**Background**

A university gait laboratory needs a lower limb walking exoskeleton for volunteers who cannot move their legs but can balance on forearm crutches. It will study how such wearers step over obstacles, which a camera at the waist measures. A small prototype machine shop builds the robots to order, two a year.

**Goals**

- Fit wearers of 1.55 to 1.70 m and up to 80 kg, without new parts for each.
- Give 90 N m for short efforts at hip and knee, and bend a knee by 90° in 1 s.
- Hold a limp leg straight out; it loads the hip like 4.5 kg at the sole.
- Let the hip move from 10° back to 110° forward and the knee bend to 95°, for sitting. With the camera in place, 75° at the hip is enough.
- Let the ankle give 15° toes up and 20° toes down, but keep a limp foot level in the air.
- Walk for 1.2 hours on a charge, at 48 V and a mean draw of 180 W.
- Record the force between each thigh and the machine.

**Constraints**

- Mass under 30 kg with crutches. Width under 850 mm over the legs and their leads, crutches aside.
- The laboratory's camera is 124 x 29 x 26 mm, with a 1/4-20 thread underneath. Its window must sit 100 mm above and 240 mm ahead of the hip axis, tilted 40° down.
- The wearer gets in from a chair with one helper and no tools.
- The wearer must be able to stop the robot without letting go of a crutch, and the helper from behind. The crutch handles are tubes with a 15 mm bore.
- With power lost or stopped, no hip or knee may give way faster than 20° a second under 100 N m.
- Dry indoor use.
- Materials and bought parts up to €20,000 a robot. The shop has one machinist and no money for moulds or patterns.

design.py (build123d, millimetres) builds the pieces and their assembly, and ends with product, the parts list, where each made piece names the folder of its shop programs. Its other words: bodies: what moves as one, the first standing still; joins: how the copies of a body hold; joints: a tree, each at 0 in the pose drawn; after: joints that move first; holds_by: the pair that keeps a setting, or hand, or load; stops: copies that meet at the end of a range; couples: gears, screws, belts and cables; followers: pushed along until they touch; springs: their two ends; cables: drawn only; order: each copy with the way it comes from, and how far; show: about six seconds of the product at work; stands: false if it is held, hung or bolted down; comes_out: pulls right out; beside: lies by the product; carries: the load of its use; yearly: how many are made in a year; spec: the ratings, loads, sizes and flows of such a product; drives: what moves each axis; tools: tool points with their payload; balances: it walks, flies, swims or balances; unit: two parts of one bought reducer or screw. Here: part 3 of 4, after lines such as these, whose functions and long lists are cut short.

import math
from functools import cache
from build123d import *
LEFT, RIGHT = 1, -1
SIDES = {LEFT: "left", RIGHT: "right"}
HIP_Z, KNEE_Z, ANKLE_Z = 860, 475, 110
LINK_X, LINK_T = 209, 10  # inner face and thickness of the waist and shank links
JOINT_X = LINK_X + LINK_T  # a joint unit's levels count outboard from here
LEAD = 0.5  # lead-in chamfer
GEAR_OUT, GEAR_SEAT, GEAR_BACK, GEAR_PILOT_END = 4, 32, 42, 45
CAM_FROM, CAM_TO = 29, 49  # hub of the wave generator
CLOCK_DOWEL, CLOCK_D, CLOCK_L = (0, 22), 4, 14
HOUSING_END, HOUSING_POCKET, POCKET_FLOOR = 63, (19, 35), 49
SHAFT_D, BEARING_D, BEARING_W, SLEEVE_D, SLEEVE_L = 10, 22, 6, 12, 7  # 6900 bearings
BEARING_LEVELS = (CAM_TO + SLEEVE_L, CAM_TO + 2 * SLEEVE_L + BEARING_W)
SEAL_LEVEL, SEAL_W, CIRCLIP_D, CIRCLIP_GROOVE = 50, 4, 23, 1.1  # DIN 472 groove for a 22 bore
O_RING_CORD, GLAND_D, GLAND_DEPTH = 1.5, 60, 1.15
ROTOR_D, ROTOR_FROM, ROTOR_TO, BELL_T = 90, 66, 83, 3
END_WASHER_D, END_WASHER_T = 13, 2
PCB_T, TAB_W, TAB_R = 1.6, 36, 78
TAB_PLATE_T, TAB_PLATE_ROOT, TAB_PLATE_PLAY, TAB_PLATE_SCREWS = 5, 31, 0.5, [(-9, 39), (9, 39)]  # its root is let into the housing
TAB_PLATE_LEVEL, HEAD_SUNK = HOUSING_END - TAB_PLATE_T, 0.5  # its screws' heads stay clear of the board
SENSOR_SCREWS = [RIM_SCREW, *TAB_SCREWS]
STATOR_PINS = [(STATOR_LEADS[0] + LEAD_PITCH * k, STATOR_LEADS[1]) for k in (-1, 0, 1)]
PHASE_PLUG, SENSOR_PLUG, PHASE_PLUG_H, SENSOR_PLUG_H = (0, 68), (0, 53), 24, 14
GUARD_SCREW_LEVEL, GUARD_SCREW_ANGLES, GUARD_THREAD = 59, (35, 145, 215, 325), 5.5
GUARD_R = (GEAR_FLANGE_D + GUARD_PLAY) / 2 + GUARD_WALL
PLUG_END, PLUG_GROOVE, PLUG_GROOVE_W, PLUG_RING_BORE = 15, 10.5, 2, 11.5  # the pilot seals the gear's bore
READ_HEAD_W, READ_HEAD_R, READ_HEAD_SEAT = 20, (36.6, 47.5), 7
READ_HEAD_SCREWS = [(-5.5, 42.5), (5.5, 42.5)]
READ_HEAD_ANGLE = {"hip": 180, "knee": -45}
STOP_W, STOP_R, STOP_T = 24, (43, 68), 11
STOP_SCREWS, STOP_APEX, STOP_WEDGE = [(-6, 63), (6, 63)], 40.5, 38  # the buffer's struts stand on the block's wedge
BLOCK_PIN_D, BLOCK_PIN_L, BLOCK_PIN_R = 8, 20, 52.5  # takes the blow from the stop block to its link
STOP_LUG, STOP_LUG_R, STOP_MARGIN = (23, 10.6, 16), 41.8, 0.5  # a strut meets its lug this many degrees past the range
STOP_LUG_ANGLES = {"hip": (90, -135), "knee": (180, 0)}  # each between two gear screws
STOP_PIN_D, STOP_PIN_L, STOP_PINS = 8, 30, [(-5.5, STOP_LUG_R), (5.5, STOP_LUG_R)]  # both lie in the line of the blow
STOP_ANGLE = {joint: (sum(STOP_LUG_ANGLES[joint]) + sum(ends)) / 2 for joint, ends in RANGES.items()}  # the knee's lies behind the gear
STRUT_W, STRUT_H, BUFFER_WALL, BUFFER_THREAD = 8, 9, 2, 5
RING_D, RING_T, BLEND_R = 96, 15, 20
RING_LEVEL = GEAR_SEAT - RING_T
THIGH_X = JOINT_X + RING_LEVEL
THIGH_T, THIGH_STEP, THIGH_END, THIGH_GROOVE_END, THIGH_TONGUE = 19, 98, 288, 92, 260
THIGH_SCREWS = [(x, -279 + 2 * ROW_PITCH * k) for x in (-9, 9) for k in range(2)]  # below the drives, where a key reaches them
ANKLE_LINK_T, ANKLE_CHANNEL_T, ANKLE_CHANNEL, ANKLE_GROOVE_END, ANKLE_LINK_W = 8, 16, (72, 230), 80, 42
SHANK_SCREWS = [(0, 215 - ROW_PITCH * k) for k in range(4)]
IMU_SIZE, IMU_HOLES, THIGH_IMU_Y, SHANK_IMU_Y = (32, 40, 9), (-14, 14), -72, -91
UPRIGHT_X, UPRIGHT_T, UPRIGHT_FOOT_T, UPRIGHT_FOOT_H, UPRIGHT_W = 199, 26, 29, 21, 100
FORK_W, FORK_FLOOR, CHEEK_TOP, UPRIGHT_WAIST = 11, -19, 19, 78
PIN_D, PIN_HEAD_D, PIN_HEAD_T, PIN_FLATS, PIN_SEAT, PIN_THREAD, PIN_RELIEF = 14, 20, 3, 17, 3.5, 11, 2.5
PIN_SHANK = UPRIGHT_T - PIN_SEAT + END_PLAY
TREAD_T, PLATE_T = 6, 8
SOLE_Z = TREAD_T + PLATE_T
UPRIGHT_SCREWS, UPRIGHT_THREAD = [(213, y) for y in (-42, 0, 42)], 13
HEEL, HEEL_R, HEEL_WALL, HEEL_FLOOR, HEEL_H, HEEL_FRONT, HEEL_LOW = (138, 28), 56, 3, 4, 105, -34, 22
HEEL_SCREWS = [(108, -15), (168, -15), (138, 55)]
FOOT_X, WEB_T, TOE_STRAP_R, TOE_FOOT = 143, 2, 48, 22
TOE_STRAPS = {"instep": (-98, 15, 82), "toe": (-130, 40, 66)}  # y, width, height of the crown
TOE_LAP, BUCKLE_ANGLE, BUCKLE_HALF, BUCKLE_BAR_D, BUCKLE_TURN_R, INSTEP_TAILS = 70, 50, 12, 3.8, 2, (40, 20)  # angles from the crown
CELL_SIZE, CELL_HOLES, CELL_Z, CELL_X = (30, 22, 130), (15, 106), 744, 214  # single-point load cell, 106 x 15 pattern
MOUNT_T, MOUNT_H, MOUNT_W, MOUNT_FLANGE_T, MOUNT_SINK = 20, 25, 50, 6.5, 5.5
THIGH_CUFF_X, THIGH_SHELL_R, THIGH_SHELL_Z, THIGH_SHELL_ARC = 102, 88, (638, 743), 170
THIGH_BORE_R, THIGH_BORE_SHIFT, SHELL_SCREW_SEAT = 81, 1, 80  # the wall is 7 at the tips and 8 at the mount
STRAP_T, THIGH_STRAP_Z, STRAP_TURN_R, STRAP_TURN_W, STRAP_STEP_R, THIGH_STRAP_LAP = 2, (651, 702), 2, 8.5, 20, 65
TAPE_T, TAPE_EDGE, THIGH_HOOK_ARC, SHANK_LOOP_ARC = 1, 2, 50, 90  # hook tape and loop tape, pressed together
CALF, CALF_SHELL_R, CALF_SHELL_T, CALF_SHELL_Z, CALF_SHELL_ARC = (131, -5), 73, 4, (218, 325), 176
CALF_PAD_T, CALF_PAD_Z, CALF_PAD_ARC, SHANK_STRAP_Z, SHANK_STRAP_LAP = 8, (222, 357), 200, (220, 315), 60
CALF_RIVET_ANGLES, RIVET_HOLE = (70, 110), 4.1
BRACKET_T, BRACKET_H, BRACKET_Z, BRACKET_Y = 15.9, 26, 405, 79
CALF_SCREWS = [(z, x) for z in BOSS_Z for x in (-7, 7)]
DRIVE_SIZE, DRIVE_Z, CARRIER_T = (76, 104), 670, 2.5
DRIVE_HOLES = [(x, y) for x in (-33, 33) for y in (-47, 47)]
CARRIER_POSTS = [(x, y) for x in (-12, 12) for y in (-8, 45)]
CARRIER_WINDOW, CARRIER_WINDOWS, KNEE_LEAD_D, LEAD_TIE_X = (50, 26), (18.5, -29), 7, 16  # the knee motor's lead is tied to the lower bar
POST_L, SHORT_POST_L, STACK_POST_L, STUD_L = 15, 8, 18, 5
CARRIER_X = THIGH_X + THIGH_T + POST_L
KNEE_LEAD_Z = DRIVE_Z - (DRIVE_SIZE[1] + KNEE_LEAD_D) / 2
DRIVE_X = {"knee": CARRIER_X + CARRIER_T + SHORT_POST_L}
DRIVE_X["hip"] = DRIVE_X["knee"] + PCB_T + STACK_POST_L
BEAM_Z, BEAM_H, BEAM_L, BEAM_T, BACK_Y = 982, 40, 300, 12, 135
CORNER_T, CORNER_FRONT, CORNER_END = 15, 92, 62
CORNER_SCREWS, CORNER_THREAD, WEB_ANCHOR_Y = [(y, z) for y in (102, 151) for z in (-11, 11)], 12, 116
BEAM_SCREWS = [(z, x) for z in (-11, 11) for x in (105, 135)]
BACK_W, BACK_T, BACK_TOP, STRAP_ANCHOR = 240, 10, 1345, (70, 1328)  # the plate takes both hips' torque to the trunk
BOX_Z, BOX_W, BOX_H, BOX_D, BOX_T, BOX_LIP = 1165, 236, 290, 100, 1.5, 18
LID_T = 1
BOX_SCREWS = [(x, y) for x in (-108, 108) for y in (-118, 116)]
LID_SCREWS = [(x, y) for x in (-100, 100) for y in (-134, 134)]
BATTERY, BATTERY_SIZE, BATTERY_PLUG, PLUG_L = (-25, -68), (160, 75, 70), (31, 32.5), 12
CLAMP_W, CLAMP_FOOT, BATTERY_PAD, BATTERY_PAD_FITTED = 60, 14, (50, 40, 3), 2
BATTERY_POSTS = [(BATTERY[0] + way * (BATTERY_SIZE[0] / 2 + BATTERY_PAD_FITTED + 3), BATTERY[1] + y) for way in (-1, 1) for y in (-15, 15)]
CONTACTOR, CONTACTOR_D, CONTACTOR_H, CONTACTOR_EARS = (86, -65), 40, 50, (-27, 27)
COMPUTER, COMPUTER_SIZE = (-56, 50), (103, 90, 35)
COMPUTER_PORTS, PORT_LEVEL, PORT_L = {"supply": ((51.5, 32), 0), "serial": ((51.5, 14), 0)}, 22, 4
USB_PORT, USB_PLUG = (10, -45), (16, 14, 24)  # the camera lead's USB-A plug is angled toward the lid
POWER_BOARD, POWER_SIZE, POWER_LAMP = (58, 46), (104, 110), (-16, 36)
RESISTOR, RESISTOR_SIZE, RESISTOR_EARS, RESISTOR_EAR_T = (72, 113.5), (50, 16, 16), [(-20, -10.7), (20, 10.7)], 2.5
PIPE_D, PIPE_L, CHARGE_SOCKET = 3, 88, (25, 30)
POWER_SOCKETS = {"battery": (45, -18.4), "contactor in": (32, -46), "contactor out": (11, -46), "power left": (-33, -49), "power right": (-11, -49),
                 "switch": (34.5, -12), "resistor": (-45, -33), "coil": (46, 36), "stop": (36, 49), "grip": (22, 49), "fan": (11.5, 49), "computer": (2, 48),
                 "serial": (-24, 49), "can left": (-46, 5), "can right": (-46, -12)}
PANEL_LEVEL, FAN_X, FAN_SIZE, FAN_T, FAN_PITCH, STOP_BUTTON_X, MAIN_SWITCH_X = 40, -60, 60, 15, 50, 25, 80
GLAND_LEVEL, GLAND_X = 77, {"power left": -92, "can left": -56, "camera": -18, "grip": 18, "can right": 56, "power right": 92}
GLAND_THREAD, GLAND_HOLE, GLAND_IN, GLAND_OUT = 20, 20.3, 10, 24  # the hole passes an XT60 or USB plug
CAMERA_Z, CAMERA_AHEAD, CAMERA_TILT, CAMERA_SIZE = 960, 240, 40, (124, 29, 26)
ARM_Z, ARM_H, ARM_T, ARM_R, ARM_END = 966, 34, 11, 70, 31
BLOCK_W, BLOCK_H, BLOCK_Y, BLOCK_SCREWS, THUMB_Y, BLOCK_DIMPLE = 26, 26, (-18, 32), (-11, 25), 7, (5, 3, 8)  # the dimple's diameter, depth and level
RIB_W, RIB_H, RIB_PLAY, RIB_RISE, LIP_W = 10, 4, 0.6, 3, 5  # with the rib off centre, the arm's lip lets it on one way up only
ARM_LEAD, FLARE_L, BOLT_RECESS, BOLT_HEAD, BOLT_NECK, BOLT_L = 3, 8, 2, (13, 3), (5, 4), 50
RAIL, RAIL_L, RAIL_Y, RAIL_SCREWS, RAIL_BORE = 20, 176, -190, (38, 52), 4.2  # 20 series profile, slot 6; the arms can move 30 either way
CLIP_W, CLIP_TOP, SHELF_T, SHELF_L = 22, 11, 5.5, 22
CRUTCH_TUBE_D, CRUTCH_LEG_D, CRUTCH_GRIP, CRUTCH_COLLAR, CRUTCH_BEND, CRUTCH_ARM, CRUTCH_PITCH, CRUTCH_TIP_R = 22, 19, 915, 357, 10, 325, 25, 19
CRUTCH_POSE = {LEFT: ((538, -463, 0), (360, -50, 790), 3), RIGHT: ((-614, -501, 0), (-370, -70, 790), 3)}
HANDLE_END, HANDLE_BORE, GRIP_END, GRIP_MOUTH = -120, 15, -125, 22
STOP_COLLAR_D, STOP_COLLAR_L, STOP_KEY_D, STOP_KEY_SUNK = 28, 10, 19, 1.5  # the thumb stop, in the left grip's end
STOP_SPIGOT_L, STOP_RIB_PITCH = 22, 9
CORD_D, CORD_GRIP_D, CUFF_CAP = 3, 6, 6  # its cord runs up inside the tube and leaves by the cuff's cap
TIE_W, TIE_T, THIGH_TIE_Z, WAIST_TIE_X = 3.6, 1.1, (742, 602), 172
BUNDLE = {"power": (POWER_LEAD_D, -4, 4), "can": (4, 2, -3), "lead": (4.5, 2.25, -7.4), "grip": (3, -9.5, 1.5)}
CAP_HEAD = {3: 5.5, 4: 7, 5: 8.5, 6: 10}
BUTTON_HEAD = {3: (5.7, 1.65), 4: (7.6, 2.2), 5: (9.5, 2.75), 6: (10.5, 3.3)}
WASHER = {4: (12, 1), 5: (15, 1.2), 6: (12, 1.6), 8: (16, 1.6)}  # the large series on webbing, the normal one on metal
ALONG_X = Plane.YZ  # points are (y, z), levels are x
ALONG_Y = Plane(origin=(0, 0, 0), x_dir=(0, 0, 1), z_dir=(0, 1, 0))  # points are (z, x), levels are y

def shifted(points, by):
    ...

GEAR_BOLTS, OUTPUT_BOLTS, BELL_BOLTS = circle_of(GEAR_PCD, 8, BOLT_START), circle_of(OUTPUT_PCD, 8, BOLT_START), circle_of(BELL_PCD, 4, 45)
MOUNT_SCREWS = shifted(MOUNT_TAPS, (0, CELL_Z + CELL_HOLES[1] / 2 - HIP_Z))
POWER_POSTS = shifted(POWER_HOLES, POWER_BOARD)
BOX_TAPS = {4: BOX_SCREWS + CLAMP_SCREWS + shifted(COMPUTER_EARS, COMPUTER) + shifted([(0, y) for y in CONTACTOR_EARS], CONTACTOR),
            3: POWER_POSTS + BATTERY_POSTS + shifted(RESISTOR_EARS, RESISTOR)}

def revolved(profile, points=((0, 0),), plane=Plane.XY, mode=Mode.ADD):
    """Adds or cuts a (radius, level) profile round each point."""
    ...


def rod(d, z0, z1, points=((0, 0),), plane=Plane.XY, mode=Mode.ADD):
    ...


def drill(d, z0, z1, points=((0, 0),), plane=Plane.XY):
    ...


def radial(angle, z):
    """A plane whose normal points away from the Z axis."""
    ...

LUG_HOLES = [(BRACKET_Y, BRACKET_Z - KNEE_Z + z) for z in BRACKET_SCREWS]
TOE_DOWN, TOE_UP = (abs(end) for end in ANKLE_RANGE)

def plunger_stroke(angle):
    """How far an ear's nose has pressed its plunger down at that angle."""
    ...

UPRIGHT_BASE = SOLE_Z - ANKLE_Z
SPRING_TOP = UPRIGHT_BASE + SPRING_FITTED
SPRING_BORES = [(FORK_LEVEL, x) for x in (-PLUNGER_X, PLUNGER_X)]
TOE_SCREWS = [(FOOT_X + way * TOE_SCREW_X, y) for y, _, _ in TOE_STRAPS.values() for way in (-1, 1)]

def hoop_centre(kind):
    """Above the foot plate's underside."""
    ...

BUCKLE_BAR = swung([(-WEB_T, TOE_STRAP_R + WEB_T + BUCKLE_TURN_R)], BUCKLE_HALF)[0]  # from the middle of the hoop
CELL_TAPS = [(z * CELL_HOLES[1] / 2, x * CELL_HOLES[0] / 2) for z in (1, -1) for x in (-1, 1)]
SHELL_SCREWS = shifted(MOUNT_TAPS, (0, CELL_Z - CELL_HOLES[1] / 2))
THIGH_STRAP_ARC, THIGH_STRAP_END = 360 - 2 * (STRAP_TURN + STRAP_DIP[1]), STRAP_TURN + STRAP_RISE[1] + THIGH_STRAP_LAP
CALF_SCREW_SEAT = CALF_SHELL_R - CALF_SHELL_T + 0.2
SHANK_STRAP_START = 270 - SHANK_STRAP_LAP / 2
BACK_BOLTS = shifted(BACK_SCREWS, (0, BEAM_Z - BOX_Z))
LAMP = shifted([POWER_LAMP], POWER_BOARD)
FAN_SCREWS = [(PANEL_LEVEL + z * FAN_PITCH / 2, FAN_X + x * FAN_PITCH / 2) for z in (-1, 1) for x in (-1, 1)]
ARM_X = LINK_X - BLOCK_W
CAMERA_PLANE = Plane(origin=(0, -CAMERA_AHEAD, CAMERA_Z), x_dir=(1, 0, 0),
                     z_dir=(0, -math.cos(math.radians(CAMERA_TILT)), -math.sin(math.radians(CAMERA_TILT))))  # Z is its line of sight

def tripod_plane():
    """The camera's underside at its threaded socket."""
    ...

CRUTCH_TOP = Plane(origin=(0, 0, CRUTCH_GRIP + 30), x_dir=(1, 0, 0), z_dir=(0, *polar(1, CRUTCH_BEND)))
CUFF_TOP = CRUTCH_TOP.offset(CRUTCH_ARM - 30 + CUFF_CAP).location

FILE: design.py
GRIP_FACE = Plane(origin=(0, GRIP_END, CRUTCH_GRIP), x_dir=(1, 0, 0), z_dir=(0, -1, 0)).location  # Z points out of the grip, Y up
MOUTH_DEPTH = HANDLE_END - GRIP_END


def make_crutch_plug():
    with BuildPart() as plug:
        rod(GRIP_MOUTH, GRIP_END + 2, HANDLE_END, [(CRUTCH_GRIP, 0)], ALONG_Y)
        rod(HANDLE_BORE, HANDLE_END, HANDLE_END + 8, [(CRUTCH_GRIP, 0)], ALONG_Y)
    return plug.part


def make_thumb_stop():
    """The wearer's own stop switch. It lies beyond the grip's flare, clear of the hand, and its key is sunk in a guard collar."""
    r, key, top = STOP_COLLAR_D / 2, STOP_KEY_D / 2, STOP_COLLAR_L - STOP_KEY_SUNK
    with BuildPart() as switch:
        revolved([(0, 2), (r, 2), (r, STOP_COLLAR_L - 1), (r - 1, STOP_COLLAR_L), (key + 1, STOP_COLLAR_L), (key + 1, 4), (key, 4), (key, top), (0, top)])
    return switch.part


def make_thumb_stop_clamp():
    """The switch's body. Its ribbed spigot is pressed into the handle's tube, and its contacts lie in the chin under the key."""
    with BuildPart() as clamp:
        with BuildSketch():
            with Locations((0, -16)):
                RectangleRounded(34, 16, 6)
            with Locations((0, -28)):
                RectangleRounded(20, 28, 6)
        extrude(amount=STOP_COLLAR_L)
        drill(STOP_COLLAR_D, 2, STOP_COLLAR_L)
        rod(STOP_COLLAR_D, 0, 2)
        rod(GRIP_MOUTH - 1, -MOUTH_DEPTH, 0)
        end, core, crest = -MOUTH_DEPTH - STOP_SPIGOT_L, HANDLE_BORE / 2 - 0.5, HANDLE_BORE / 2 + 0.04
        rod(2 * core, end, -MOUTH_DEPTH)
        for z in range(end + 2, -MOUTH_DEPTH, STOP_RIB_PITCH):
            revolved([(0, z - 1.5), (core, z - 1.5), (crest, z), (crest, z + 0.4), (0, z + 0.4)])
    return clamp.part


def make_cord_grip():
    """It grips the thumb stop's cord where that leaves the crutch, and its tail guards the bend."""
    r, cord = CORD_GRIP_D / 2, CORD_D / 2
    with BuildPart() as grip:
        revolved([(cord, -CUFF_CAP - 2), (r - 0.3, -CUFF_CAP - 2), (r + 0.5, -CUFF_CAP), (r, -CUFF_CAP), (r, 0), (r + 2, 0), (r + 2, 2), (r, 2), (cord + 0.6, 14), (cord, 14)])
    return grip.part


def make_crutch_cuff():
    top, r = CRUTCH_ARM - 30, 50
    with BuildPart() as cuff:
        with BuildSketch(CRUTCH_TOP.offset(top - 30)):
            with Locations((0, -r - CRUTCH_TUBE_D / 2 - 1)):
                Circle(r)
                Circle(r - 3.5, mode=Mode.SUBTRACT)
                Rectangle(18, r + 1, align=(Align.CENTER, Align.MAX), mode=Mode.SUBTRACT)
        extrude(amount=36)
        rod(CRUTCH_TUBE_D + 7, top - 45, top + CUFF_CAP, plane=CRUTCH_TOP)
        drill(CRUTCH_TUBE_D, top - 45, top, plane=CRUTCH_TOP)
        drill(CORD_GRIP_D, top, top + CUFF_CAP, plane=CRUTCH_TOP)
    return cuff.part


# ======== Standard parts

def socket(flats, z, depth):
    with BuildSketch(Plane.XY.offset(z), mode=Mode.PRIVATE) as hexagon:
        RegularPolygon(flats / 2, 6, major_radius=False)
    extrude(hexagon.sketch, -depth, mode=Mode.SUBTRACT)


def shank(d, length):
    return [(0, -length), (0.38 * d, -length), (d / 2, 0.12 * d - length)]


@cache
def standard(name):
    """A screw, nut, washer, dowel, rivet or standoff by its catalogue name."""
    kind, size = name.split()[:2]
    d, length = (*map(float, size.lstrip("M").split("x")), 0)[:2]
    with BuildPart() as part:
        if kind == "ISO4762":
            r = CAP_HEAD[d] / 2
            revolved([*shank(d, length), (d / 2, 0), (r, 0), (r, 0.9 * d), (r - 0.1 * d, d), (0, d)])
            socket({3: 2.5, 4: 3, 5: 4, 6: 5}[d], d, 0.55 * d)
        elif kind == "ISO7380":
            r, h = BUTTON_HEAD[d][0] / 2, BUTTON_HEAD[d][1]
            revolved([*shank(d, length), (d / 2, 0), (r, 0), (r, 0.15 * h), (0.9 * r, 0.4 * h), (0.7 * r, 0.74 * h), (0.48 * r, h), (0, h)])
            socket({3: 2, 4: 2.5, 5: 3, 6: 4}[d], h, 0.6 * h)
        elif kind == "ISO10642":
            revolved([*shank(d, length), (d / 2, -0.62 * d), (1.12 * d, 0), (0, 0)])
            socket({3: 2, 4: 2.5, 5: 3}[d], 0, 0.42 * d)
        elif kind in ("ISO2338", "ISO8734"):
            revolved([(0, 0), (0.4 * d, 0), (d / 2, 0.1 * d), (d / 2, length - 0.1 * d), (0.4 * d, length), (0, length)])
        elif kind in ("ISO7089", "ISO7093"):
            rod(WASHER[d][0], 0, WASHER[d][1])
            drill(d + (0.4 if d > 5 else 0.3), 0, WASHER[d][1])
        elif kind == "RIVET":
            revolved([(0, -length - 2.4), (2.5, -length - 1.6), (3.5, -length), (d / 2, -length), (d / 2, 0), (3.5, 0), (2.5, 1.6), (0, 2.4)])
        elif kind == "CLINCH":
            rod(7.9, 0, 2)
            rod(5.4, -0.9, 0)
            drill(d, -0.9, 2)
        elif kind == "standoff":
            with BuildSketch():
                RegularPolygon(2.75, 6, major_radius=False)
            extrude(amount=length)
            rod(d, -STUD_L, 0)
            drill(d, length - 6, length)
        else:
            flats, h = {3: (5.5, 2.4), 8: (13, 4), 12: (18, 6), 20: (26, 6), 22: (27, 6)}[d]
            with BuildSketch():
                RegularPolygon(flats / 2, 6, major_radius=False)
            extrude(amount=h)
            drill(d, 0, 2 * h)
    return part.part


# ======== The copies, in their order of assembly

PLACES, BODIES, JOINS, ORDER, SPRINGS = {}, {"waist": []}, [], [], []
UNITS, ANKLES, PLUNGERS, CRUTCHES = {}, {}, [], {}
OUT, IN, UP, DOWN, REAR, FRONT = (0, 0, 1), (0, 0, -1), (0, 0, 1), (0, 0, -1), (0, 1, 0), (0, -1, 0)
WORLD, FLIP = Location(), Rot(180, 0, 0)


def link_frame(side, x, z):
    return Plane(origin=(side * x, 0, z), x_dir=(0, side, 0), z_dir=(side, 0, 0)).location


def turned_over(side, z):
    """The right side's place of a piece that is alike above and below its middle."""
    return Pos(0, 0, z) * Rot(0, 0 if side == LEFT else 180, 0)


def on(frame, points, level, up=1, plane=Plane.XY):
    """Places on a face; up is the way that their Z points."""
    return [frame * plane.location * Pos(x, y, level) * (WORLD if up > 0 else FLIP) for x, y in points]


def heading(frame, way):
    return [round(v, 4) for v in (frame * Pos(way)).position - frame.position]


def copies(piece, body, places):
    known = PLACES.setdefault(piece, [])
    names = [f"{piece}-{len(known) + k + 1}" for k in range(len(places))]
    known.extend(places)
    BODIES.setdefault(body, []).extend(names)
    return names


def put(steps, piece, body, places, way=OUT, travel=40, join=None, **words):
    """One step of assembly. The copies come from way, in their own axes; join is (copy, kind)."""
    places = places if isinstance(places, list) else [places]
    names = copies(piece, body, places)
    steps.append({"put": names, **(words or ({"from": heading(places[0], way), "travel": travel} if steps else {}))})
    JOINS.extend([name, *join] for name in names if join)
    return names[0]


def put_unit(steps, parts, at, way=OUT, travel=40):
    """The parts (piece, body) of one bought unit go in together."""
    names = [copies(piece, body, [at])[0] for piece, body in parts]
    steps.append({"put": names, **({"from": heading(at, way), "travel": travel} if steps else {})})
    return names


def put_group(steps, name, group, frame, way, travel):
    steps.append({"group": name, "steps": group})
    steps.append({"put": [f"@{name}"], "from": heading(frame, way), "travel": travel})


def put_strap(steps, piece, body, at, tapes, in_place, join=None):
    """A strap, with the tapes (piece, place) that were sewn to it while it lay flat."""
    strap = put(steps, piece, body, at, join=join, in_place=in_place)
    for tape, place in tapes:
        put(steps, tape, body, place, join=(strap, "sew"), in_place=in_place)
    return strap


def build_waist():
    beam = Plane(origin=(0, BACK_Y, BEAM_Z), x_dir=(-1, 0, 0), z_dir=REAR).location
    put(ORDER, "Waist beam", "waist", beam)
    for side, hand in SIDES.items():
        corner, link = turned_over(side, BEAM_Z), link_frame(side, LINK_X, HIP_Z)
        put(ORDER, "Waist corner", "waist", corner, REAR)
        put(ORDER, "Beam screw", "waist", on(corner, BEAM_SCREWS, BACK_Y + BEAM_T + CORNER_T, plane=ALONG_Y))
        put(ORDER, f"Waist link {hand}", "waist", link)
        put(ORDER, "Link screw", "waist", on(corner, CORNER_SCREWS, JOINT_X, plane=ALONG_X))
        block = link_frame(side, ARM_X, ARM_Z) * Pos(side * THUMB_Y, 0)
        put(ORDER, "End block", "waist", block, IN)
        put(ORDER, "Block screw", "waist", on(block, [(y - THUMB_Y, 0) for y in BLOCK_SCREWS], BLOCK_W + LINK_T))
        build_stop(ORDER, side, "hip", "waist")


BOX = Plane(origin=(0, BACK_Y, BOX_Z), x_dir=(-1, 0, 0), z_dir=REAR).location


def build_back():
    body, top, box, pack = "waist", BOX_H / 2, [], []
    plate = put(ORDER, "Back plate", body, BOX, IN)
    put(ORDER, "Back screw", body, on(BOX, BACK_BOLTS, -BACK_T, -1))
    tray = put(box, "Box", body, BOX)
    put(box, "Clinch nut", body, on(BOX, LID_SCREWS, BOX_D - BOX_T, -1), travel=8, join=(tray, "press"))
    put_group(ORDER, "box", box, BOX, OUT, 20)
    put(ORDER, "Box screw", body, on(BOX, BOX_SCREWS, BOX_T), travel=90)
    put(ORDER, "Brake resistor", body, on(BOX, [RESISTOR], BOX_T), travel=20)
    put(ORDER, "Sensor screw", body, on(BOX, shifted(RESISTOR_EARS, RESISTOR), BOX_T + RESISTOR_EAR_T), travel=20)
    glands = [(GLAND_LEVEL, x) for x in GLAND_X.values()]
    put(ORDER, "Gland", body, on(BOX, glands, -top, -1, ALONG_Y), travel=15)
    put(ORDER, "Gland nut", body, on(BOX, glands, BOX_T - top, 1, ALONG_Y), travel=12)
    put(ORDER, "Charge socket", body, on(BOX, [CHARGE_SOCKET], -top, -1, ALONG_Y), travel=20)
    put(ORDER, "Socket nut", body, on(BOX, [CHARGE_SOCKET], BOX_T - top, 1, ALONG_Y), travel=15)
    put(ORDER, "Stop button", body, on(BOX, [(PANEL_LEVEL, STOP_BUTTON_X)], top, 1, ALONG_Y))
    put(ORDER, "Stop button nut", body, on(BOX, [(PANEL_LEVEL, STOP_BUTTON_X)], top - BOX_T, -1, ALONG_Y))
    put(ORDER, "Main switch", body, on(BOX, [(PANEL_LEVEL, MAIN_SWITCH_X)], top - BOX_T, 1, ALONG_Y), IN)
    put(ORDER, "Panel nut", body, on(BOX, [(PANEL_LEVEL, MAIN_SWITCH_X)], top, 1, ALONG_Y))
    put(ORDER, "Fan", body, on(BOX, [(PANEL_LEVEL, FAN_X)], top - BOX_T, -1, ALONG_Y), travel=20)
    put(ORDER, "Fan screw", body, on(BOX, FAN_SCREWS, top, 1, ALONG_Y))
    put(ORDER, "Stack post", body, on(BOX, BATTERY_POSTS, BOX_T), travel=90)
    at, (length, width, height) = BOX * Pos(*BATTERY, BOX_T), BATTERY_SIZE
    battery = put(pack, "Battery", body, at)
    put(pack, "Battery pad", body, at * Pos(0, 0, height), join=(battery, "glue"))
    for angle, half in ((0, width / 2), (90, length / 2), (180, width / 2), (270, length / 2)):
        put(pack, "Battery pad", body, at * Rot(0, 0, angle) * Pos(0, half, BATTERY_PAD[1] / 2 + 5) * Rot(-90, 0, 0), join=(battery, "glue"))
    put_group(ORDER, "battery", pack, BOX, OUT, 90)
    put(ORDER, "Battery clamp", body, at, travel=90)
    put(ORDER, "Computer", body, on(BOX, [COMPUTER], BOX_T), travel=90)
    put(ORDER, "Contactor", body, on(BOX, [CONTACTOR], BOX_T), travel=90)
    put(ORDER, "Clamp screw", body, on(BOX, BOX_TAPS[4][len(BOX_SCREWS):], 2 * BOX_T), travel=90)
    put(ORDER, "Short post", body, on(BOX, POWER_POSTS, BOX_T), travel=90)
    put(ORDER, "Power board", body, on(BOX, [POWER_BOARD], BOX_T + SHORT_POST_L), travel=90)
    put(ORDER, "Board screw", body, on(BOX, POWER_POSTS, BOX_T + SHORT_POST_L + PCB_T), travel=90)
    lid = put(ORDER, "Lid", body, BOX, travel=110)
    put(ORDER, "Light pipe", body, on(BOX, LAMP, BOX_D + LID_T), travel=PIPE_L + 5, join=(lid, "glue"))
    put(ORDER, "Box screw", body, on(BOX, LID_SCREWS, BOX_D + LID_T))
    put(ORDER, "Back pad", body, on(BOX, [(0, -5)], -BACK_T, -1), join=(plate, "glue"))
    for side, hand in SIDES.items():
        put(ORDER, f"Shoulder strap {hand}", body, WORLD, in_place="threaded")
        upper = on(WORLD, [(STRAP_ANCHOR[1], side * STRAP_ANCHOR[0])], BACK_Y - BACK_T - 5, -1, ALONG_Y)[0]
        lower = on(turned_over(side, BEAM_Z), [(WEB_ANCHOR_Y, 0)], LINK_X - CORNER_T - WEB_T, -1, ALONG_X)[0]
        for at in (upper, lower):
            put(ORDER, "Strap washer", body, at, travel=15)
            put(ORDER, "Strap screw", body, at * Pos(0, 0, WASHER[5][1]), travel=15)


def build_stop(steps, side, joint, body):
    at = link_frame(side, JOINT_X, HIP_Z if joint == "hip" else KNEE_Z) * Rot(0, 0, -side * STOP_ANGLE[joint])
    group = []
    block = put(group, "Stop block", body, at)
    put(group, "Block dowel", body, on(at, [(0, BLOCK_PIN_R)], STOP_T - LEAD - BLOCK_PIN_L), IN, join=(block, "press"))
    put(group, f"{joint.capitalize()} buffer", body, at, travel=15)
    put(group, "Board screw", body, on(at, [(STOP_T / 2, 0)], STOP_R[1] + BUFFER_WALL, plane=ALONG_Y))
    put_group(steps, f"{SIDES[side]} {joint} stop", group, at, OUT, 15)
    put(steps, "Stop screw", body, on(at, STOP_SCREWS, 5.5 - LINK_T, -1))


def build_motor(at, case, rotor):
    steps, board, bell = [], [], []
    housing = put(steps, "Motor housing", case, at)
    rings = [("Bearing outer ring", case), ("Bearing inner ring", rotor)]
    put_unit(steps, rings, at * Pos(0, 0, BEARING_LEVELS[1]), IN)
    put(steps, "Bearing spacer", case, at * Pos(0, 0, BEARING_LEVELS[0] + BEARING_W), IN)
    put(steps, "Sleeve", rotor, at * Pos(0, 0, BEARING_LEVELS[0] + BEARING_W), IN)
    put_unit(steps, rings, at * Pos(0, 0, BEARING_LEVELS[0]), IN)
    put(steps, "Circlip", case, at * Pos(0, 0, BEARING_LEVELS[0]), IN, join=(housing, "snap"))  # pliers set it in its groove
    put(steps, "Lip seal", case, at * Pos(0, 0, SEAL_LEVEL), IN, join=(housing, "press"))
    put(steps, "Tab plate", case, at)
    put(steps, "Tab screw", case, on(at, TAB_PLATE_SCREWS, HOUSING_END - HEAD_SUNK))
    sensors = put(board, "Sensor board", case, at * Pos(0, 0, HOUSING_END))
    put(board, "Phase plug", case, on(at, [PHASE_PLUG], HOUSING_END + PCB_T), join=(sensors, "solder"))
    put(board, "Sensor plug", case, on(at, [SENSOR_PLUG], HOUSING_END + PCB_T), join=(sensors, "solder"))
    put(board, "Phase socket", case, on(at, STATOR_PINS, HOUSING_END + PCB_T), join=(sensors, "solder"))
    put_group(steps, f"{rotor} board", board, at, OUT, 20)
    put(steps, "Board screw", case, on(at, SENSOR_SCREWS, HOUSING_END + PCB_T))
    stator = put(steps, "Stator", case, at, join=(housing, "glue"))
    cup = put(bell, "Rotor bell", rotor, at)
    magnets = put(bell, "Magnet ring", rotor, at, IN, join=(cup, "glue"))
    put(bell, "Rotor shaft", rotor, at, IN)
    put(bell, "Bell screw", rotor, on(at, BELL_BOLTS, ROTOR_TO))
    put_group(steps, rotor, bell, at, OUT, 60)
    put(steps, "Sleeve", rotor, at * Pos(0, 0, CAM_TO), IN)
    put(steps, "Key", rotor, at, (0, 1, 0), 5)
    return steps, [stator, magnets]


def build_joint(steps, side, joint, link, output):
    """The gear, motor and encoder on a thigh link."""
    name, thigh = f"{SIDES[side]} {joint}", f"{SIDES[side]} thigh"
    at, rotor, spacer = link_frame(side, JOINT_X, HIP_Z if joint == "hip" else KNEE_Z), f"{name} rotor", []
    unit = at * Rot(0, 0, 180 if joint == "hip" else 0)  # both motors' tabs point to the drives
    for angle in STOP_LUG_ANGLES[joint]:
        lug = at * Rot(0, 0, -side * angle)
        put(steps, "Stop dowel", thigh, on(lug, STOP_PINS, GEAR_SEAT - STOP_PIN_L), IN, join=(link, "press"))
        dowels = steps[-1]["put"]
        pressed = put(steps, "Stop lug", thigh, lug * Pos(0, 0, RING_LEVEL - STOP_LUG[2]), IN)
        JOINS.extend([pressed, dowel, "press"] for dowel in dowels)
    gear = put_unit(steps, [("Circular spline", thigh), ("Roller ring", thigh), ("Output flange", output), ("Flexspline", output), ("Wave generator", rotor)], at)
    PLACES["Wave generator"][-1] = unit
    put(steps, "O-ring", thigh, at * Pos(0, 0, GEAR_BACK + GLAND_DEPTH / 2))
    motor, pair = build_motor(unit, thigh, rotor)
    put_group(steps, f"{name} motor", motor, at, OUT, 25)
    put(steps, "Gear screw", thigh, on(at, GEAR_BOLTS, RING_LEVEL, -1))
    if joint == "hip":
        put(steps, "Rotor cap", thigh, unit)
        for angle in GUARD_SCREW_ANGLES:
            put(steps, "Board screw", thigh, on(unit, [(0, 0)], GUARD_R, plane=radial(angle, GUARD_SCREW_LEVEL)), travel=10)
    put(steps, "End washer", rotor, at * Pos(0, 0, CAM_FROM - END_WASHER_T), IN)
    put(steps, "End screw", rotor, on(at, [(0, 0)], CAM_FROM - END_WASHER_T, -1))
    put(steps, "Clocking dowel", output, on(at, [CLOCK_DOWEL], GEAR_OUT + 5 - CLOCK_L), IN, join=(gear[2], "press"))
    disc = put(spacer, "Output spacer", output, at)
    put(spacer, "Encoder ring", output, at, join=(disc, "glue"))
    put(spacer, "Bore O-ring", output, at * Pos(0, 0, PLUG_GROOVE + PLUG_GROOVE_W / 2), in_place="opened")
    put_group(steps, f"{name} spacer", spacer, at, IN, 20)
    head = at * Rot(0, 0, -side * READ_HEAD_ANGLE[joint])
    put(steps, "Read head", thigh, head, IN)
    put(steps, "Read head screw", thigh, on(head, READ_HEAD_SCREWS, READ_HEAD_SEAT, -1))
    UNITS[side, joint] = {"name": name, "at": at.position, "rotor": rotor, "motor": pair, "mesh": [gear[4], gear[3]]}
    return at


def build_imu(steps, body, at):
    put(steps, "Inertial sensor", body, at)
    put(steps, "Sensor screw", body, on(at, [(0, y) for y in IMU_HOLES], 5))


def build_thigh(side):
    body, steps, lower, carrier = f"{SIDES[side]} thigh", [], [], []
    link = link_frame(side, THIGH_X, HIP_Z)
    upper = put(steps, "Upper thigh link", body, link)
    cell = Pos(side * CELL_X, -(MOUNT_T + CELL_SIZE[1]) / 2, CELL_Z)
    mounts = [Pos(side * CELL_X, 0, CELL_Z + way * CELL_HOLES[1] / 2) * Rot(0, 0 if way == side else 180, 0) for way in (1, -1)]
    put(steps, "Cell mount", body, mounts[0], (-1, 0, 0))
    put(steps, "Mount screw", body, on(link, MOUNT_SCREWS, RING_T - MOUNT_SINK))
    build_imu(steps, body, link * Pos(0, THIGH_IMU_Y, RING_T))
    hip = build_joint(steps, side, "hip", upper, "waist")
    build_joint(lower, side, "knee", put(lower, "Lower thigh link", body, link_frame(side, THIGH_X, KNEE_Z)), f"{SIDES[side]} shank")
    put_group(steps, f"{body} lower half", lower, link, (0, -1, 0), 180)
    put(steps, "Link washer", body, on(link, THIGH_SCREWS, THIGH_T))
    put(steps, "Link screw", body, on(link, THIGH_SCREWS, THIGH_T + WASHER[6][1]))
    put(steps, "Load cell", body, cell, FRONT)
    put(steps, "Cell mount", body, mounts[1], REAR)
    put(steps, "Cell screw", body, on(cell, CELL_TAPS, CELL_SIZE[1] / 2 + MOUNT_T, plane=ALONG_Y))
    stack = link_frame(side, 0, DRIVE_Z)
    put(steps, "Carrier post", body, on(stack, CARRIER_POSTS, CARRIER_X - POST_L))
    put(carrier, "Board carrier", body, stack * Pos(0, 0, CARRIER_X))
    put(carrier, "Short post", body, on(stack, DRIVE_HOLES, CARRIER_X + CARRIER_T))
    put(carrier, "Post nut", body, on(stack, DRIVE_HOLES, CARRIER_X, -1))
    put_group(steps, f"{body} carrier", carrier, stack, OUT, 20)
    put(steps, "Board screw", body, on(stack, CARRIER_POSTS, CARRIER_X + CARRIER_T))
    put(steps, "Drive board", body, stack * Pos(0, 0, DRIVE_X["knee"]))
    put(steps, "Stack post", body, on(stack, DRIVE_HOLES, DRIVE_X["knee"] + PCB_T))
    put(steps, "Drive board", body, stack * Pos(0, 0, DRIVE_X["hip"]))
    put(steps, "Board screw", body, on(stack, DRIVE_HOLES, DRIVE_X["hip"] + PCB_T))
    put_group(ORDER, body, steps, hip, OUT, 30)
    put(ORDER, "Output screw", "waist", on(hip, OUTPUT_BOLTS, 6.5 - LINK_T, -1))


def build_shank(side):
    hand, steps, lower = SIDES[side], [], []
    body, knee, ankle = f"{hand} shank", link_frame(side, LINK_X, KNEE_Z), link_frame(side, LINK_X, ANKLE_Z)
    put(steps, f"Shank link {hand}", body, knee)
    build_stop(steps, side, "knee", body)
    build_imu(steps, body, knee * Pos(0, SHANK_IMU_Y, LINK_T))
    link = put(lower, f"Ankle link {hand}", body, ankle)
    for level, up in ((0, 1), (ANKLE_LINK_T, -1)):
        put(lower, "Ankle bush", body, on(ankle, [(0, 0)], level, up), IN, join=(link, "press"))
    put_group(steps, f"{body} lower half", lower, ankle, OUT, 20)
    put(steps, "Shank screw", body, on(ankle, SHANK_SCREWS, ANKLE_CHANNEL_T))
    bracket = Plane(origin=(0, BRACKET_Y, 0), x_dir=(side, 0, 0), z_dir=(0, -side, 0)).location
    put(steps, "Calf bracket", body, bracket, (-1, 0, 0))
    put(steps, "Bracket screw", body, on(knee, [(side * x, y) for x, y in LUG_HOLES], LINK_T))
    put_group(ORDER, body, steps, knee, IN, 30)
    put(ORDER, "Output screw", body, on(knee, OUTPUT_BOLTS, 6.5, -1))
    return link


def build_bindings(steps, side, body):
    outer = {kind: Pos(side * FOOT_X, y, TREAD_T) * Rot(0, 0, 0 if side == LEFT else 180) for kind, (y, _, _) in TOE_STRAPS.items()}
    inner = {kind: at * Rot(0, 0, 180) for kind, at in outer.items()}
    crown = outer["toe"] * Pos(0, 0, hoop_centre("toe")) * Rot(90, 0, 0) * Rot(0, 0, 90)
    put_strap(steps, "Toe strap", body, outer["toe"], [("Toe loop tape", crown)], "threaded")
    put_strap(steps, "Toe flap", body, inner["toe"], [("Toe hook tape", crown)], "threaded")
    at = outer["instep"] * Pos(0, 0, hoop_centre("instep")) * Rot(0, -BUCKLE_ANGLE, 0) * Pos(0, 0, BUCKLE_BAR[1])
    buckle = put(steps, "Buckle", body, at)
    put(steps, "Buckle strap", body, inner["instep"], join=(buckle, "sew"), in_place="threaded")
    put(steps, "Instep strap", body, outer["instep"], in_place="threaded")
    ends = [(side * x, y) for x, y in TOE_SCREWS]
    put(steps, "Toe washer", body, on(WORLD, ends, TREAD_T - WEB_T, -1))
    put(steps, "Clamp screw", body, on(WORLD, ends, TREAD_T - WEB_T - WASHER[4][1], -1))


def build_foot(side, link):
    hand, steps = SIDES[side], []
    body, plate_at, upright_at = f"{hand} foot", turned_over(side, TREAD_T + PLATE_T / 2), link_frame(side, UPRIGHT_X, ANKLE_Z)
    upright = put(steps, "Ankle upright", body, upright_at)
    for (end, angle), axis in zip((("front", TOE_UP), ("rear", TOE_DOWN)), on(upright_at, SPRING_BORES[::side], 0, plane=ALONG_Y)):
        name, seat_at = f"{hand} {end} plunger", axis * Pos(0, 0, UPRIGHT_BASE)
        plunger = put(steps, "Spring plunger", name, axis, IN, 100)
        spring = put(steps, "Ankle spring", body, seat_at, IN, 70)
        SPRINGS.append({"copy": spring, "from": [body, seat_at.position], "to": [name, (axis * Pos(0, 0, SPRING_TOP)).position]})
        PLUNGERS.append({"name": name, "on": body, "at": (axis * Pos(0, 0, FORK_FLOOR - 5)).position, "stroke": plunger_stroke(angle), "copy": plunger,
                         "link": link, "upright": upright})
    plate = put(steps, "Foot plate", body, plate_at, (0, 0, -side))
    put(steps, "Link screw", body, on(WORLD, [(side * x, y) for x, y in UPRIGHT_SCREWS], TREAD_T, -1))
    build_bindings(steps, side, body)
    put(steps, "Tread", body, turned_over(side, TREAD_T / 2), (0, 0, -side), join=(plate, "glue"))
    put_group(ORDER, body, steps, WORLD, DOWN, 60)
    put(ORDER, "Ankle pin", body, upright_at * Pos(0, 0, PIN_SEAT + PIN_SHANK))
    put(ORDER, "Ankle washer", body, on(upright_at, [(0, 0)], 0, -1))
    put(ORDER, "Ankle nut", body, on(upright_at, [(0, 0)], -WASHER[8][1], -1))
    put(ORDER, "Heel cup", body, Pos(side * HEEL[0], HEEL[1], SOLE_Z), REAR, 130)
    put(ORDER, "Heel screw", body, on(WORLD, [(side * x, y) for x, y in HEEL_SCREWS], SOLE_Z + HEEL_FLOOR))
    ANKLES[side] = [link, upright]


def build_cuffs(side):
    thigh, shank = f"{SIDES[side]} thigh", f"{SIDES[side]} shank"
    at = Pos(side * THIGH_CUFF_X, 0, 0) * Rot(0, 0, 0 if side == LEFT else 180)
    shell = put(ORDER, "Thigh shell", thigh, at, (-1, 0, 0), 20)
    put(ORDER, "Shell screw", thigh, on(at, SHELL_SCREWS, SHELL_SCREW_SEAT, -1, ALONG_X))
    put(ORDER, "Thigh pad", thigh, at * Pos(-THIGH_BORE_SHIFT, 0), (-1, 0, 0), join=(shell, "glue"))
    at_calf = Pos(side * CALF[0], CALF[1], 0)
    calf = put(ORDER, "Calf shell", shank, at_calf, FRONT, 20)
    put(ORDER, "Calf screw", shank, on(at_calf, CALF_SCREWS, CALF_SCREW_SEAT, -1, ALONG_Y))
    middle = at_calf * turned_over(side, sum(SHANK_STRAP_Z) / 2)
    tapes = [("Shank loop tape", middle * Rot(0, 0, SHANK_STRAP_START + SHANK_LOOP_ARC / 2)), ("Shank hook tape", middle * Rot(0, 0, SHANK_STRAP_START + SHANK_STRAP_LAP / 2))]
    strap = put_strap(ORDER, "Shank strap", shank, middle, tapes, "wound")
    for angle in CALF_RIVET_ANGLES:
        put(ORDER, "Strap rivet", shank, on(at_calf, [(0, 0)], CALF_SHELL_R + STRAP_T, plane=radial(angle, sum(SHANK_STRAP_Z) / 2)), travel=15, join=(strap, "stake"))
    put(ORDER, "Calf pad", shank, at_calf, UP, 260, join=(calf, "glue"))
    return at, shell

def wrap_thigh(side, at, shell):
    body, middle, hook = f"{SIDES[side]} thigh", at * Pos(0, 0, sum(THIGH_STRAP_Z) / 2), THIGH_STRAP_END - THIGH_HOOK_ARC / 2
    tapes = [("Thigh loop tape", middle * Rot(0, 0, 180)), *[("Thigh hook tape", middle * Rot(0, 0, way * hook)) for way in (-1, 1)]]
    strap = put_strap(ORDER, "Thigh strap", body, at, tapes, "threaded", join=(shell, "tie"))  # each end is wound round a bar and closed by its tapes
    put(ORDER, "Thigh wrap", body, Pos(at.position), join=(strap, "sew"), in_place="wound")


def build_camera_bracket():
    body, steps, rail = "camera bracket", [], Pos(0, RAIL_Y, ARM_Z)
    put(steps, "Camera rail", body, rail)
    put(steps, "Slot nut", body, rail, (1, 0, 0), RAIL_L)
    for side, hand in SIDES.items():
        for x in RAIL_SCREWS:
            put(steps, "Slot nut", body, rail * Pos(side * x, 0, 0) * Rot(-90, 0, 0), (side, 0, 0), RAIL_L / 2)
        put(steps, f"Camera arm {hand}", body, Pos(0, 0, ARM_Z), REAR)
        put(steps, "Mount screw", body, on(turned_over(side, ARM_Z), [(0, x) for x in RAIL_SCREWS], RAIL_Y + RAIL / 2 + ARM_T, plane=ALONG_Y))
    put(steps, "Camera clip", body, WORLD, UP)
    put(steps, "Mount screw", body, rail * Pos(0, 0, RAIL / 2 + CLIP_TOP))
    put_unit(steps, [("Camera", body), ("Camera window", body)], CAMERA_PLANE.location)
    put(steps, "Tripod screw", body, tripod_plane().offset(SHELF_T).location, travel=15)
    put_group(ORDER, body, steps, WORLD, FRONT, 70)
    for side in SIDES:
        clamp = turned_over(side, ARM_Z + RIB_RISE)
        put(ORDER, "Clamp bolt", "waist", on(clamp, [(THUMB_Y, 0)], ARM_X - ARM_T + BOLT_RECESS, -1, ALONG_X), travel=BOLT_L + 5)
        put(ORDER, "Thumb nut", "waist", on(clamp, [(THUMB_Y, 0)], JOINT_X, 1, ALONG_X), travel=15)


def tie_cables(side):
    for z in THIGH_TIE_Z:
        put(ORDER, "Thigh tie", f"{SIDES[side]} thigh", turned_over(side, z) * Pos(THIGH_X, 0), join=(f"Upper thigh link-{1 + (side == RIGHT)}", "tie"), in_place="tied")
    at = Pos(side * (CARRIER_X + CARRIER_T / 2), side * LEAD_TIE_X, KNEE_LEAD_Z) * Rot(90, 0, 0)
    put(ORDER, "Lead tie", f"{SIDES[side]} thigh", at, join=(f"Board carrier-{1 + (side == RIGHT)}", "tie"), in_place="tied")
    at = Plane(origin=(side * WAIST_TIE_X, BACK_Y + BEAM_T, BEAM_Z), x_dir=REAR, z_dir=(-1, 0, 0)).location
    put(ORDER, "Waist tie", "waist", at, join=(f"Waist corner-{1 + (side == RIGHT)}", "tie"), in_place="tied")


def build_crutch(side):
    tip, hand, twist = CRUTCH_POSE[side]
    way = (Vector(hand) - Vector(tip)).normalized()
    rim_down = Vector(0, 0, CRUTCH_TIP_R * math.hypot(way.X, way.Y))  # it stands on the rim of its tip
    at = Plane(origin=Vector(tip) + rim_down, x_dir=Vector(0, 1, 0).cross(way), z_dir=way).location * Rot(0, 0, twist)
    parts = ["grip", "tube", "leg", "collar", "tip", "cuff"] + ["plug"] * (side == RIGHT)
    crutch = put_unit(ORDER, [(f"Crutch {part}", "waist") for part in parts], at, (side, 0, 0), 200)
    CRUTCHES[side] = list(crutch)
    if side == LEFT:
        switch = put_unit(ORDER, [("Thumb stop clamp", "waist"), ("Thumb stop", "waist")], at * GRIP_FACE)
        JOINS.append([switch[0], crutch[1], "press"])
        CRUTCHES[side] += [*switch, put(ORDER, "Cord grip", "waist", at * CUFF_TOP, travel=15, join=(crutch[5], "snap"))]


build_waist()
build_back()
for leg in SIDES:
    build_thigh(leg)
    build_foot(leg, build_shank(leg))
for leg, cuff in [(leg, build_cuffs(leg)) for leg in SIDES]:
    wrap_thigh(leg, *cuff)
build_camera_bracket()
for leg in SIDES:
    tie_cables(leg)
    build_crutch(leg)

# Every screw and nut but the thumb nuts goes on with medium thread locker.
STANDARD = {
    "Beam screw": "ISO4762 M6x25", "Link screw": "ISO7380 M6x20", "Link washer": "ISO7089 M6", "Shank screw": "ISO7380 M6x16", "Block screw": "ISO7380 M5x20",
    "Back screw": "ISO7380 M5x20", "Box screw": "ISO7380 M4x6", "Clamp screw": "ISO7380 M4x8", "Fan screw": "ISO7380 M4x12", "Board screw": "ISO7380 M3x6",
    "Post nut": "ISO4032 M3", "Strap screw": "ISO7380 M5x12", "Stop screw": "ISO4762 M5x12", "Bracket screw": "ISO4762 M6x20",
    "Bell screw": "ISO10642 M3x6", "Gear screw": "ISO4762 M5x35", "End screw": "ISO4762 M4x10", "Output screw": "ISO4762 M6x16",
    "Read head screw": "ISO4762 M3x16", "Sensor screw": "ISO4762 M3x10", "Mount screw": "ISO4762 M5x16", "Cell screw": "ISO4762 M6x30",
    "Shell screw": "ISO10642 M5x16", "Calf screw": "ISO10642 M4x16", "Heel screw": "ISO10642 M4x10", "Tab screw": "ISO10642 M3x12", "Ankle washer": "ISO7089 M8",
    "Ankle nut": "ISO4035 M8", "Panel nut": "ISO4035 M12x1.5", "Socket nut": "ISO4035 M8x1", "Clinch nut": "CLINCH M4",
    "Strap rivet": f"RIVET 4x{CALF_SHELL_T + STRAP_T}", "Clocking dowel": f"ISO2338 {CLOCK_D}x{CLOCK_L}",
}
HARD_DOWELS = {"Stop dowel": f"ISO8734 {STOP_PIN_D}x{STOP_PIN_L}", "Block dowel": f"ISO8734 {BLOCK_PIN_D}x{BLOCK_PIN_L}"}
LARGE_WASHERS = {"Strap washer": "ISO7093 M5", "Toe washer": "ISO7093 M4"}
POSTS = {"Carrier post": POST_L, "Short post": SHORT_POST_L, "Stack post": STACK_POST_L}


# ======== Cables

CABLES, SOCKET_LEVEL = [], PCB_T + 2.5


def cable(d, *stretches, finish="black rubber"):
    """A lead along (body, corner, corner, ...) stretches, rounded at each corner as widely as its neighbours allow."""
    bodies, at = zip(*[(body, Vector(corner)) for body, *corners in stretches for corner in corners])
    ways = [(b - a).normalized() for a, b in zip(at, at[1:])]
    halves = [0, *(math.tan(math.radians(a.get_angle(b)) / 2) for a, b in zip(ways, ways[1:])), 0]
    room = [(b - a).length / max(one + other, 0.001) for a, b, one, other in zip(at, at[1:], halves, halves[1:])]
    points = [(bodies[0], at[0], ways[0])]
    for k in range(1, len(at) - 1):
        reach = min(room[k - 1], room[k], 14 * d) * halves[k]
        points += [(bodies[k], at[k] - ways[k - 1] * reach, ways[k - 1]), (bodies[k], at[k] + ways[k] * reach, ways[k])]
    points.append((bodies[-1], at[-1], ways[-1]))
    apart = [p for p, q in zip(points, points[1:]) if (q[1] - p[1]).length > 0.5] + points[-1:]
    CABLES.append({"d": d, "finish": finish, "through": [[body, [round(v, 1) for v in p], [round(v, 3) for v in way]] for body, p, way in apart]})


def in_box(*corners):
    return [(BOX * Pos(corner)).position for corner in corners]


def board_socket(name, height, rise, dx=0, dy=0):
    """Out of a socket of the power board, up to that level."""
    x, y = shifted([POWER_SOCKETS[name]], (POWER_BOARD[0] + dx, POWER_BOARD[1] + dy))[0]
    return (x, y, BOX_T + SHORT_POST_L + PCB_T + height), (x, y, rise)


def computer_port(name, reach):
    at, way = COMPUTER_PORTS[name]
    return [Vector(*COMPUTER, BOX_T + PORT_LEVEL) + Vector(*at) + Vector(out, 0).rotate(Axis.Z, way) for out in (PORT_L, PORT_L + reach)]


def through_gland(name, drop):
    return [(GLAND_X[name], y - BOX_H / 2, GLAND_LEVEL) for y in (GLAND_IN + 8, GLAND_IN, -GLAND_OUT, -drop)]


def under_waist_tie(side, place, start, end):
    _, along, out = BUNDLE[place]
    return [(side * x, BACK_Y + BEAM_T + CORNER_T + out, BEAM_Z - BEAM_H / 2 - along) for x in (start, WAIST_TIE_X, end)]


def wire_box():
    def lead(d, *corners, finish="black rubber"):
        cable(d, ("waist", *in_box(*corners)), finish=finish)

    pack, switch, button, red = BATTERY[0] + BATTERY_SIZE[0] / 2 + PLUG_L, BOX_H / 2 - BOX_T - 26, BOX_H / 2 - 34, "red plastic"
    lead(4, (pack, -37, 30), (114, -37, 30), (114, 0, 52), *board_socket("battery", 16, 52, dy=-3.6)[::-1], finish=red)
    lead(4, (pack, -37, 38), (100, -37, 38), (106, -8, 62), *board_socket("battery", 16, 62, dy=3.6)[::-1])
    for way, terminal in ((1, "contactor in"), (-1, "contactor out")):
        stud, level, aside = CONTACTOR[0] + way * 10, BOX_T + CONTACTOR_H + 3, 2 * way
        lead(4, (stud, CONTACTOR[1] + 4, level), (stud, -48, level), *board_socket(terminal, 7, level)[::-1], finish=red)
        lead(2, (MAIN_SWITCH_X + 5 * way, switch, PANEL_LEVEL), (MAIN_SWITCH_X + 5 * way, 70, PANEL_LEVEL), *board_socket("switch", 11, PANEL_LEVEL, dx=aside)[::-1], finish=red)
    end, level = RESISTOR_SIZE[0] / 2 + 6, BOX_T + RESISTOR_SIZE[2] / 2
    lead(2, (RESISTOR[0] - end, RESISTOR[1], level), (6, RESISTOR[1], level), (6, 106, 27), (4, 60, 30), *board_socket("resistor", 11, 32, dy=4)[::-1], finish=red)
    lead(2, (RESISTOR[0] + end, RESISTOR[1], level), (114, RESISTOR[1], level), (114, 110, 23), (20, 108, 23), (20, 60, 28), *board_socket("resistor", 11, 38, dy=-4)[::-1])
    lead(3, (CONTACTOR[0] + CONTACTOR_D / 2, CONTACTOR[1], 20), (116, CONTACTOR[1], 20), (116, 50, 24), *board_socket("coil", 7, 33)[::-1])
    lead(3, (STOP_BUTTON_X, button, PANEL_LEVEL), (STOP_BUTTON_X, 73, PANEL_LEVEL + 2), (75, 73, 33), *board_socket("stop", 7, 33)[::-1])
    for aside, finish in ((-1.25, red), (1.25, "black plastic")):
        lead(1.5, *[(x + aside * k, y + aside, z) for x, y, z, k in ((FAN_X + FAN_SIZE / 2, 135, 20, 0), (-2, 135, 20, 1), (-2, 104, 33, 1), (55, 104, 32, 1))],
             *board_socket("fan", 7, 32, dx=aside)[::-1], finish=finish)
        level, x = CHARGE_SOCKET
        lead(1.5, (x + aside, 13 - BOX_H / 2, level), (x + aside, BATTERY[1] - BATTERY_SIZE[1] / 2, level), finish=finish)
    lead(4, *computer_port("supply", 14), (30, 70, 52), (56, 70, 54), *board_socket("computer", 10, 54)[::-1])
    lead(3, *computer_port("serial", 26), (32, 78, 34), *board_socket("serial", 7, 34)[::-1])


def wire_camera():
    """Along the waist and the inner face of the left arm. It is unplugged when the bracket comes off."""
    port = [CAMERA_PLANE.from_local_coords((36, -CAMERA_SIZE[1] / 2 - out, -18)) for out in (0, 26)]
    plug = [(COMPUTER[0] + USB_PORT[0], COMPUTER[1] + USB_PORT[1] - USB_PLUG[1] / 2, level) for level in (BOX_T + PORT_LEVEL - 4 + USB_PLUG[2], 82)]
    cable(4.5, ("waist", *in_box(*plug, (GLAND_X["camera"], -95, 80), *through_gland("camera", 62)), *under_waist_tie(LEFT, "lead", 90, 200),
                (200, 90, 955), (190, 50, 915)),
          ("camera bracket", (170, -25, 935), (168, -105, 960), (135, -160, 958), (85, -160, 945), (40, -165, 938), *port[::-1]), finish="white plastic")


def wire_thumb_stop():
    """Four cores. From the waist tie it rises to the top of the left crutch, and runs down inside tube and handle."""
    crutch, spigot = PLACES["Crutch grip"][0], GRIP_FACE * Pos(0, 0, -MOUTH_DEPTH - STOP_SPIGOT_L)
    down = [CUFF_TOP * Pos(0, 0, 50), CUFF_TOP * Pos(0, 0, 16), CRUTCH_TOP.location, Pos(0, 0, CRUTCH_GRIP), Pos(0, -14, CRUTCH_GRIP), spigot]
    cable(CORD_D, ("waist", *in_box(*board_socket("grip", 7, 86), (GLAND_X["grip"], -20, 86), (GLAND_X["grip"], -90, 82), *through_gland("grip", 42)),
                   (40, 228, 980), (104, 226, 980), *under_waist_tie(LEFT, "grip", 158, 236), (262, 205, 1050), *[(crutch * at).position for at in down]))
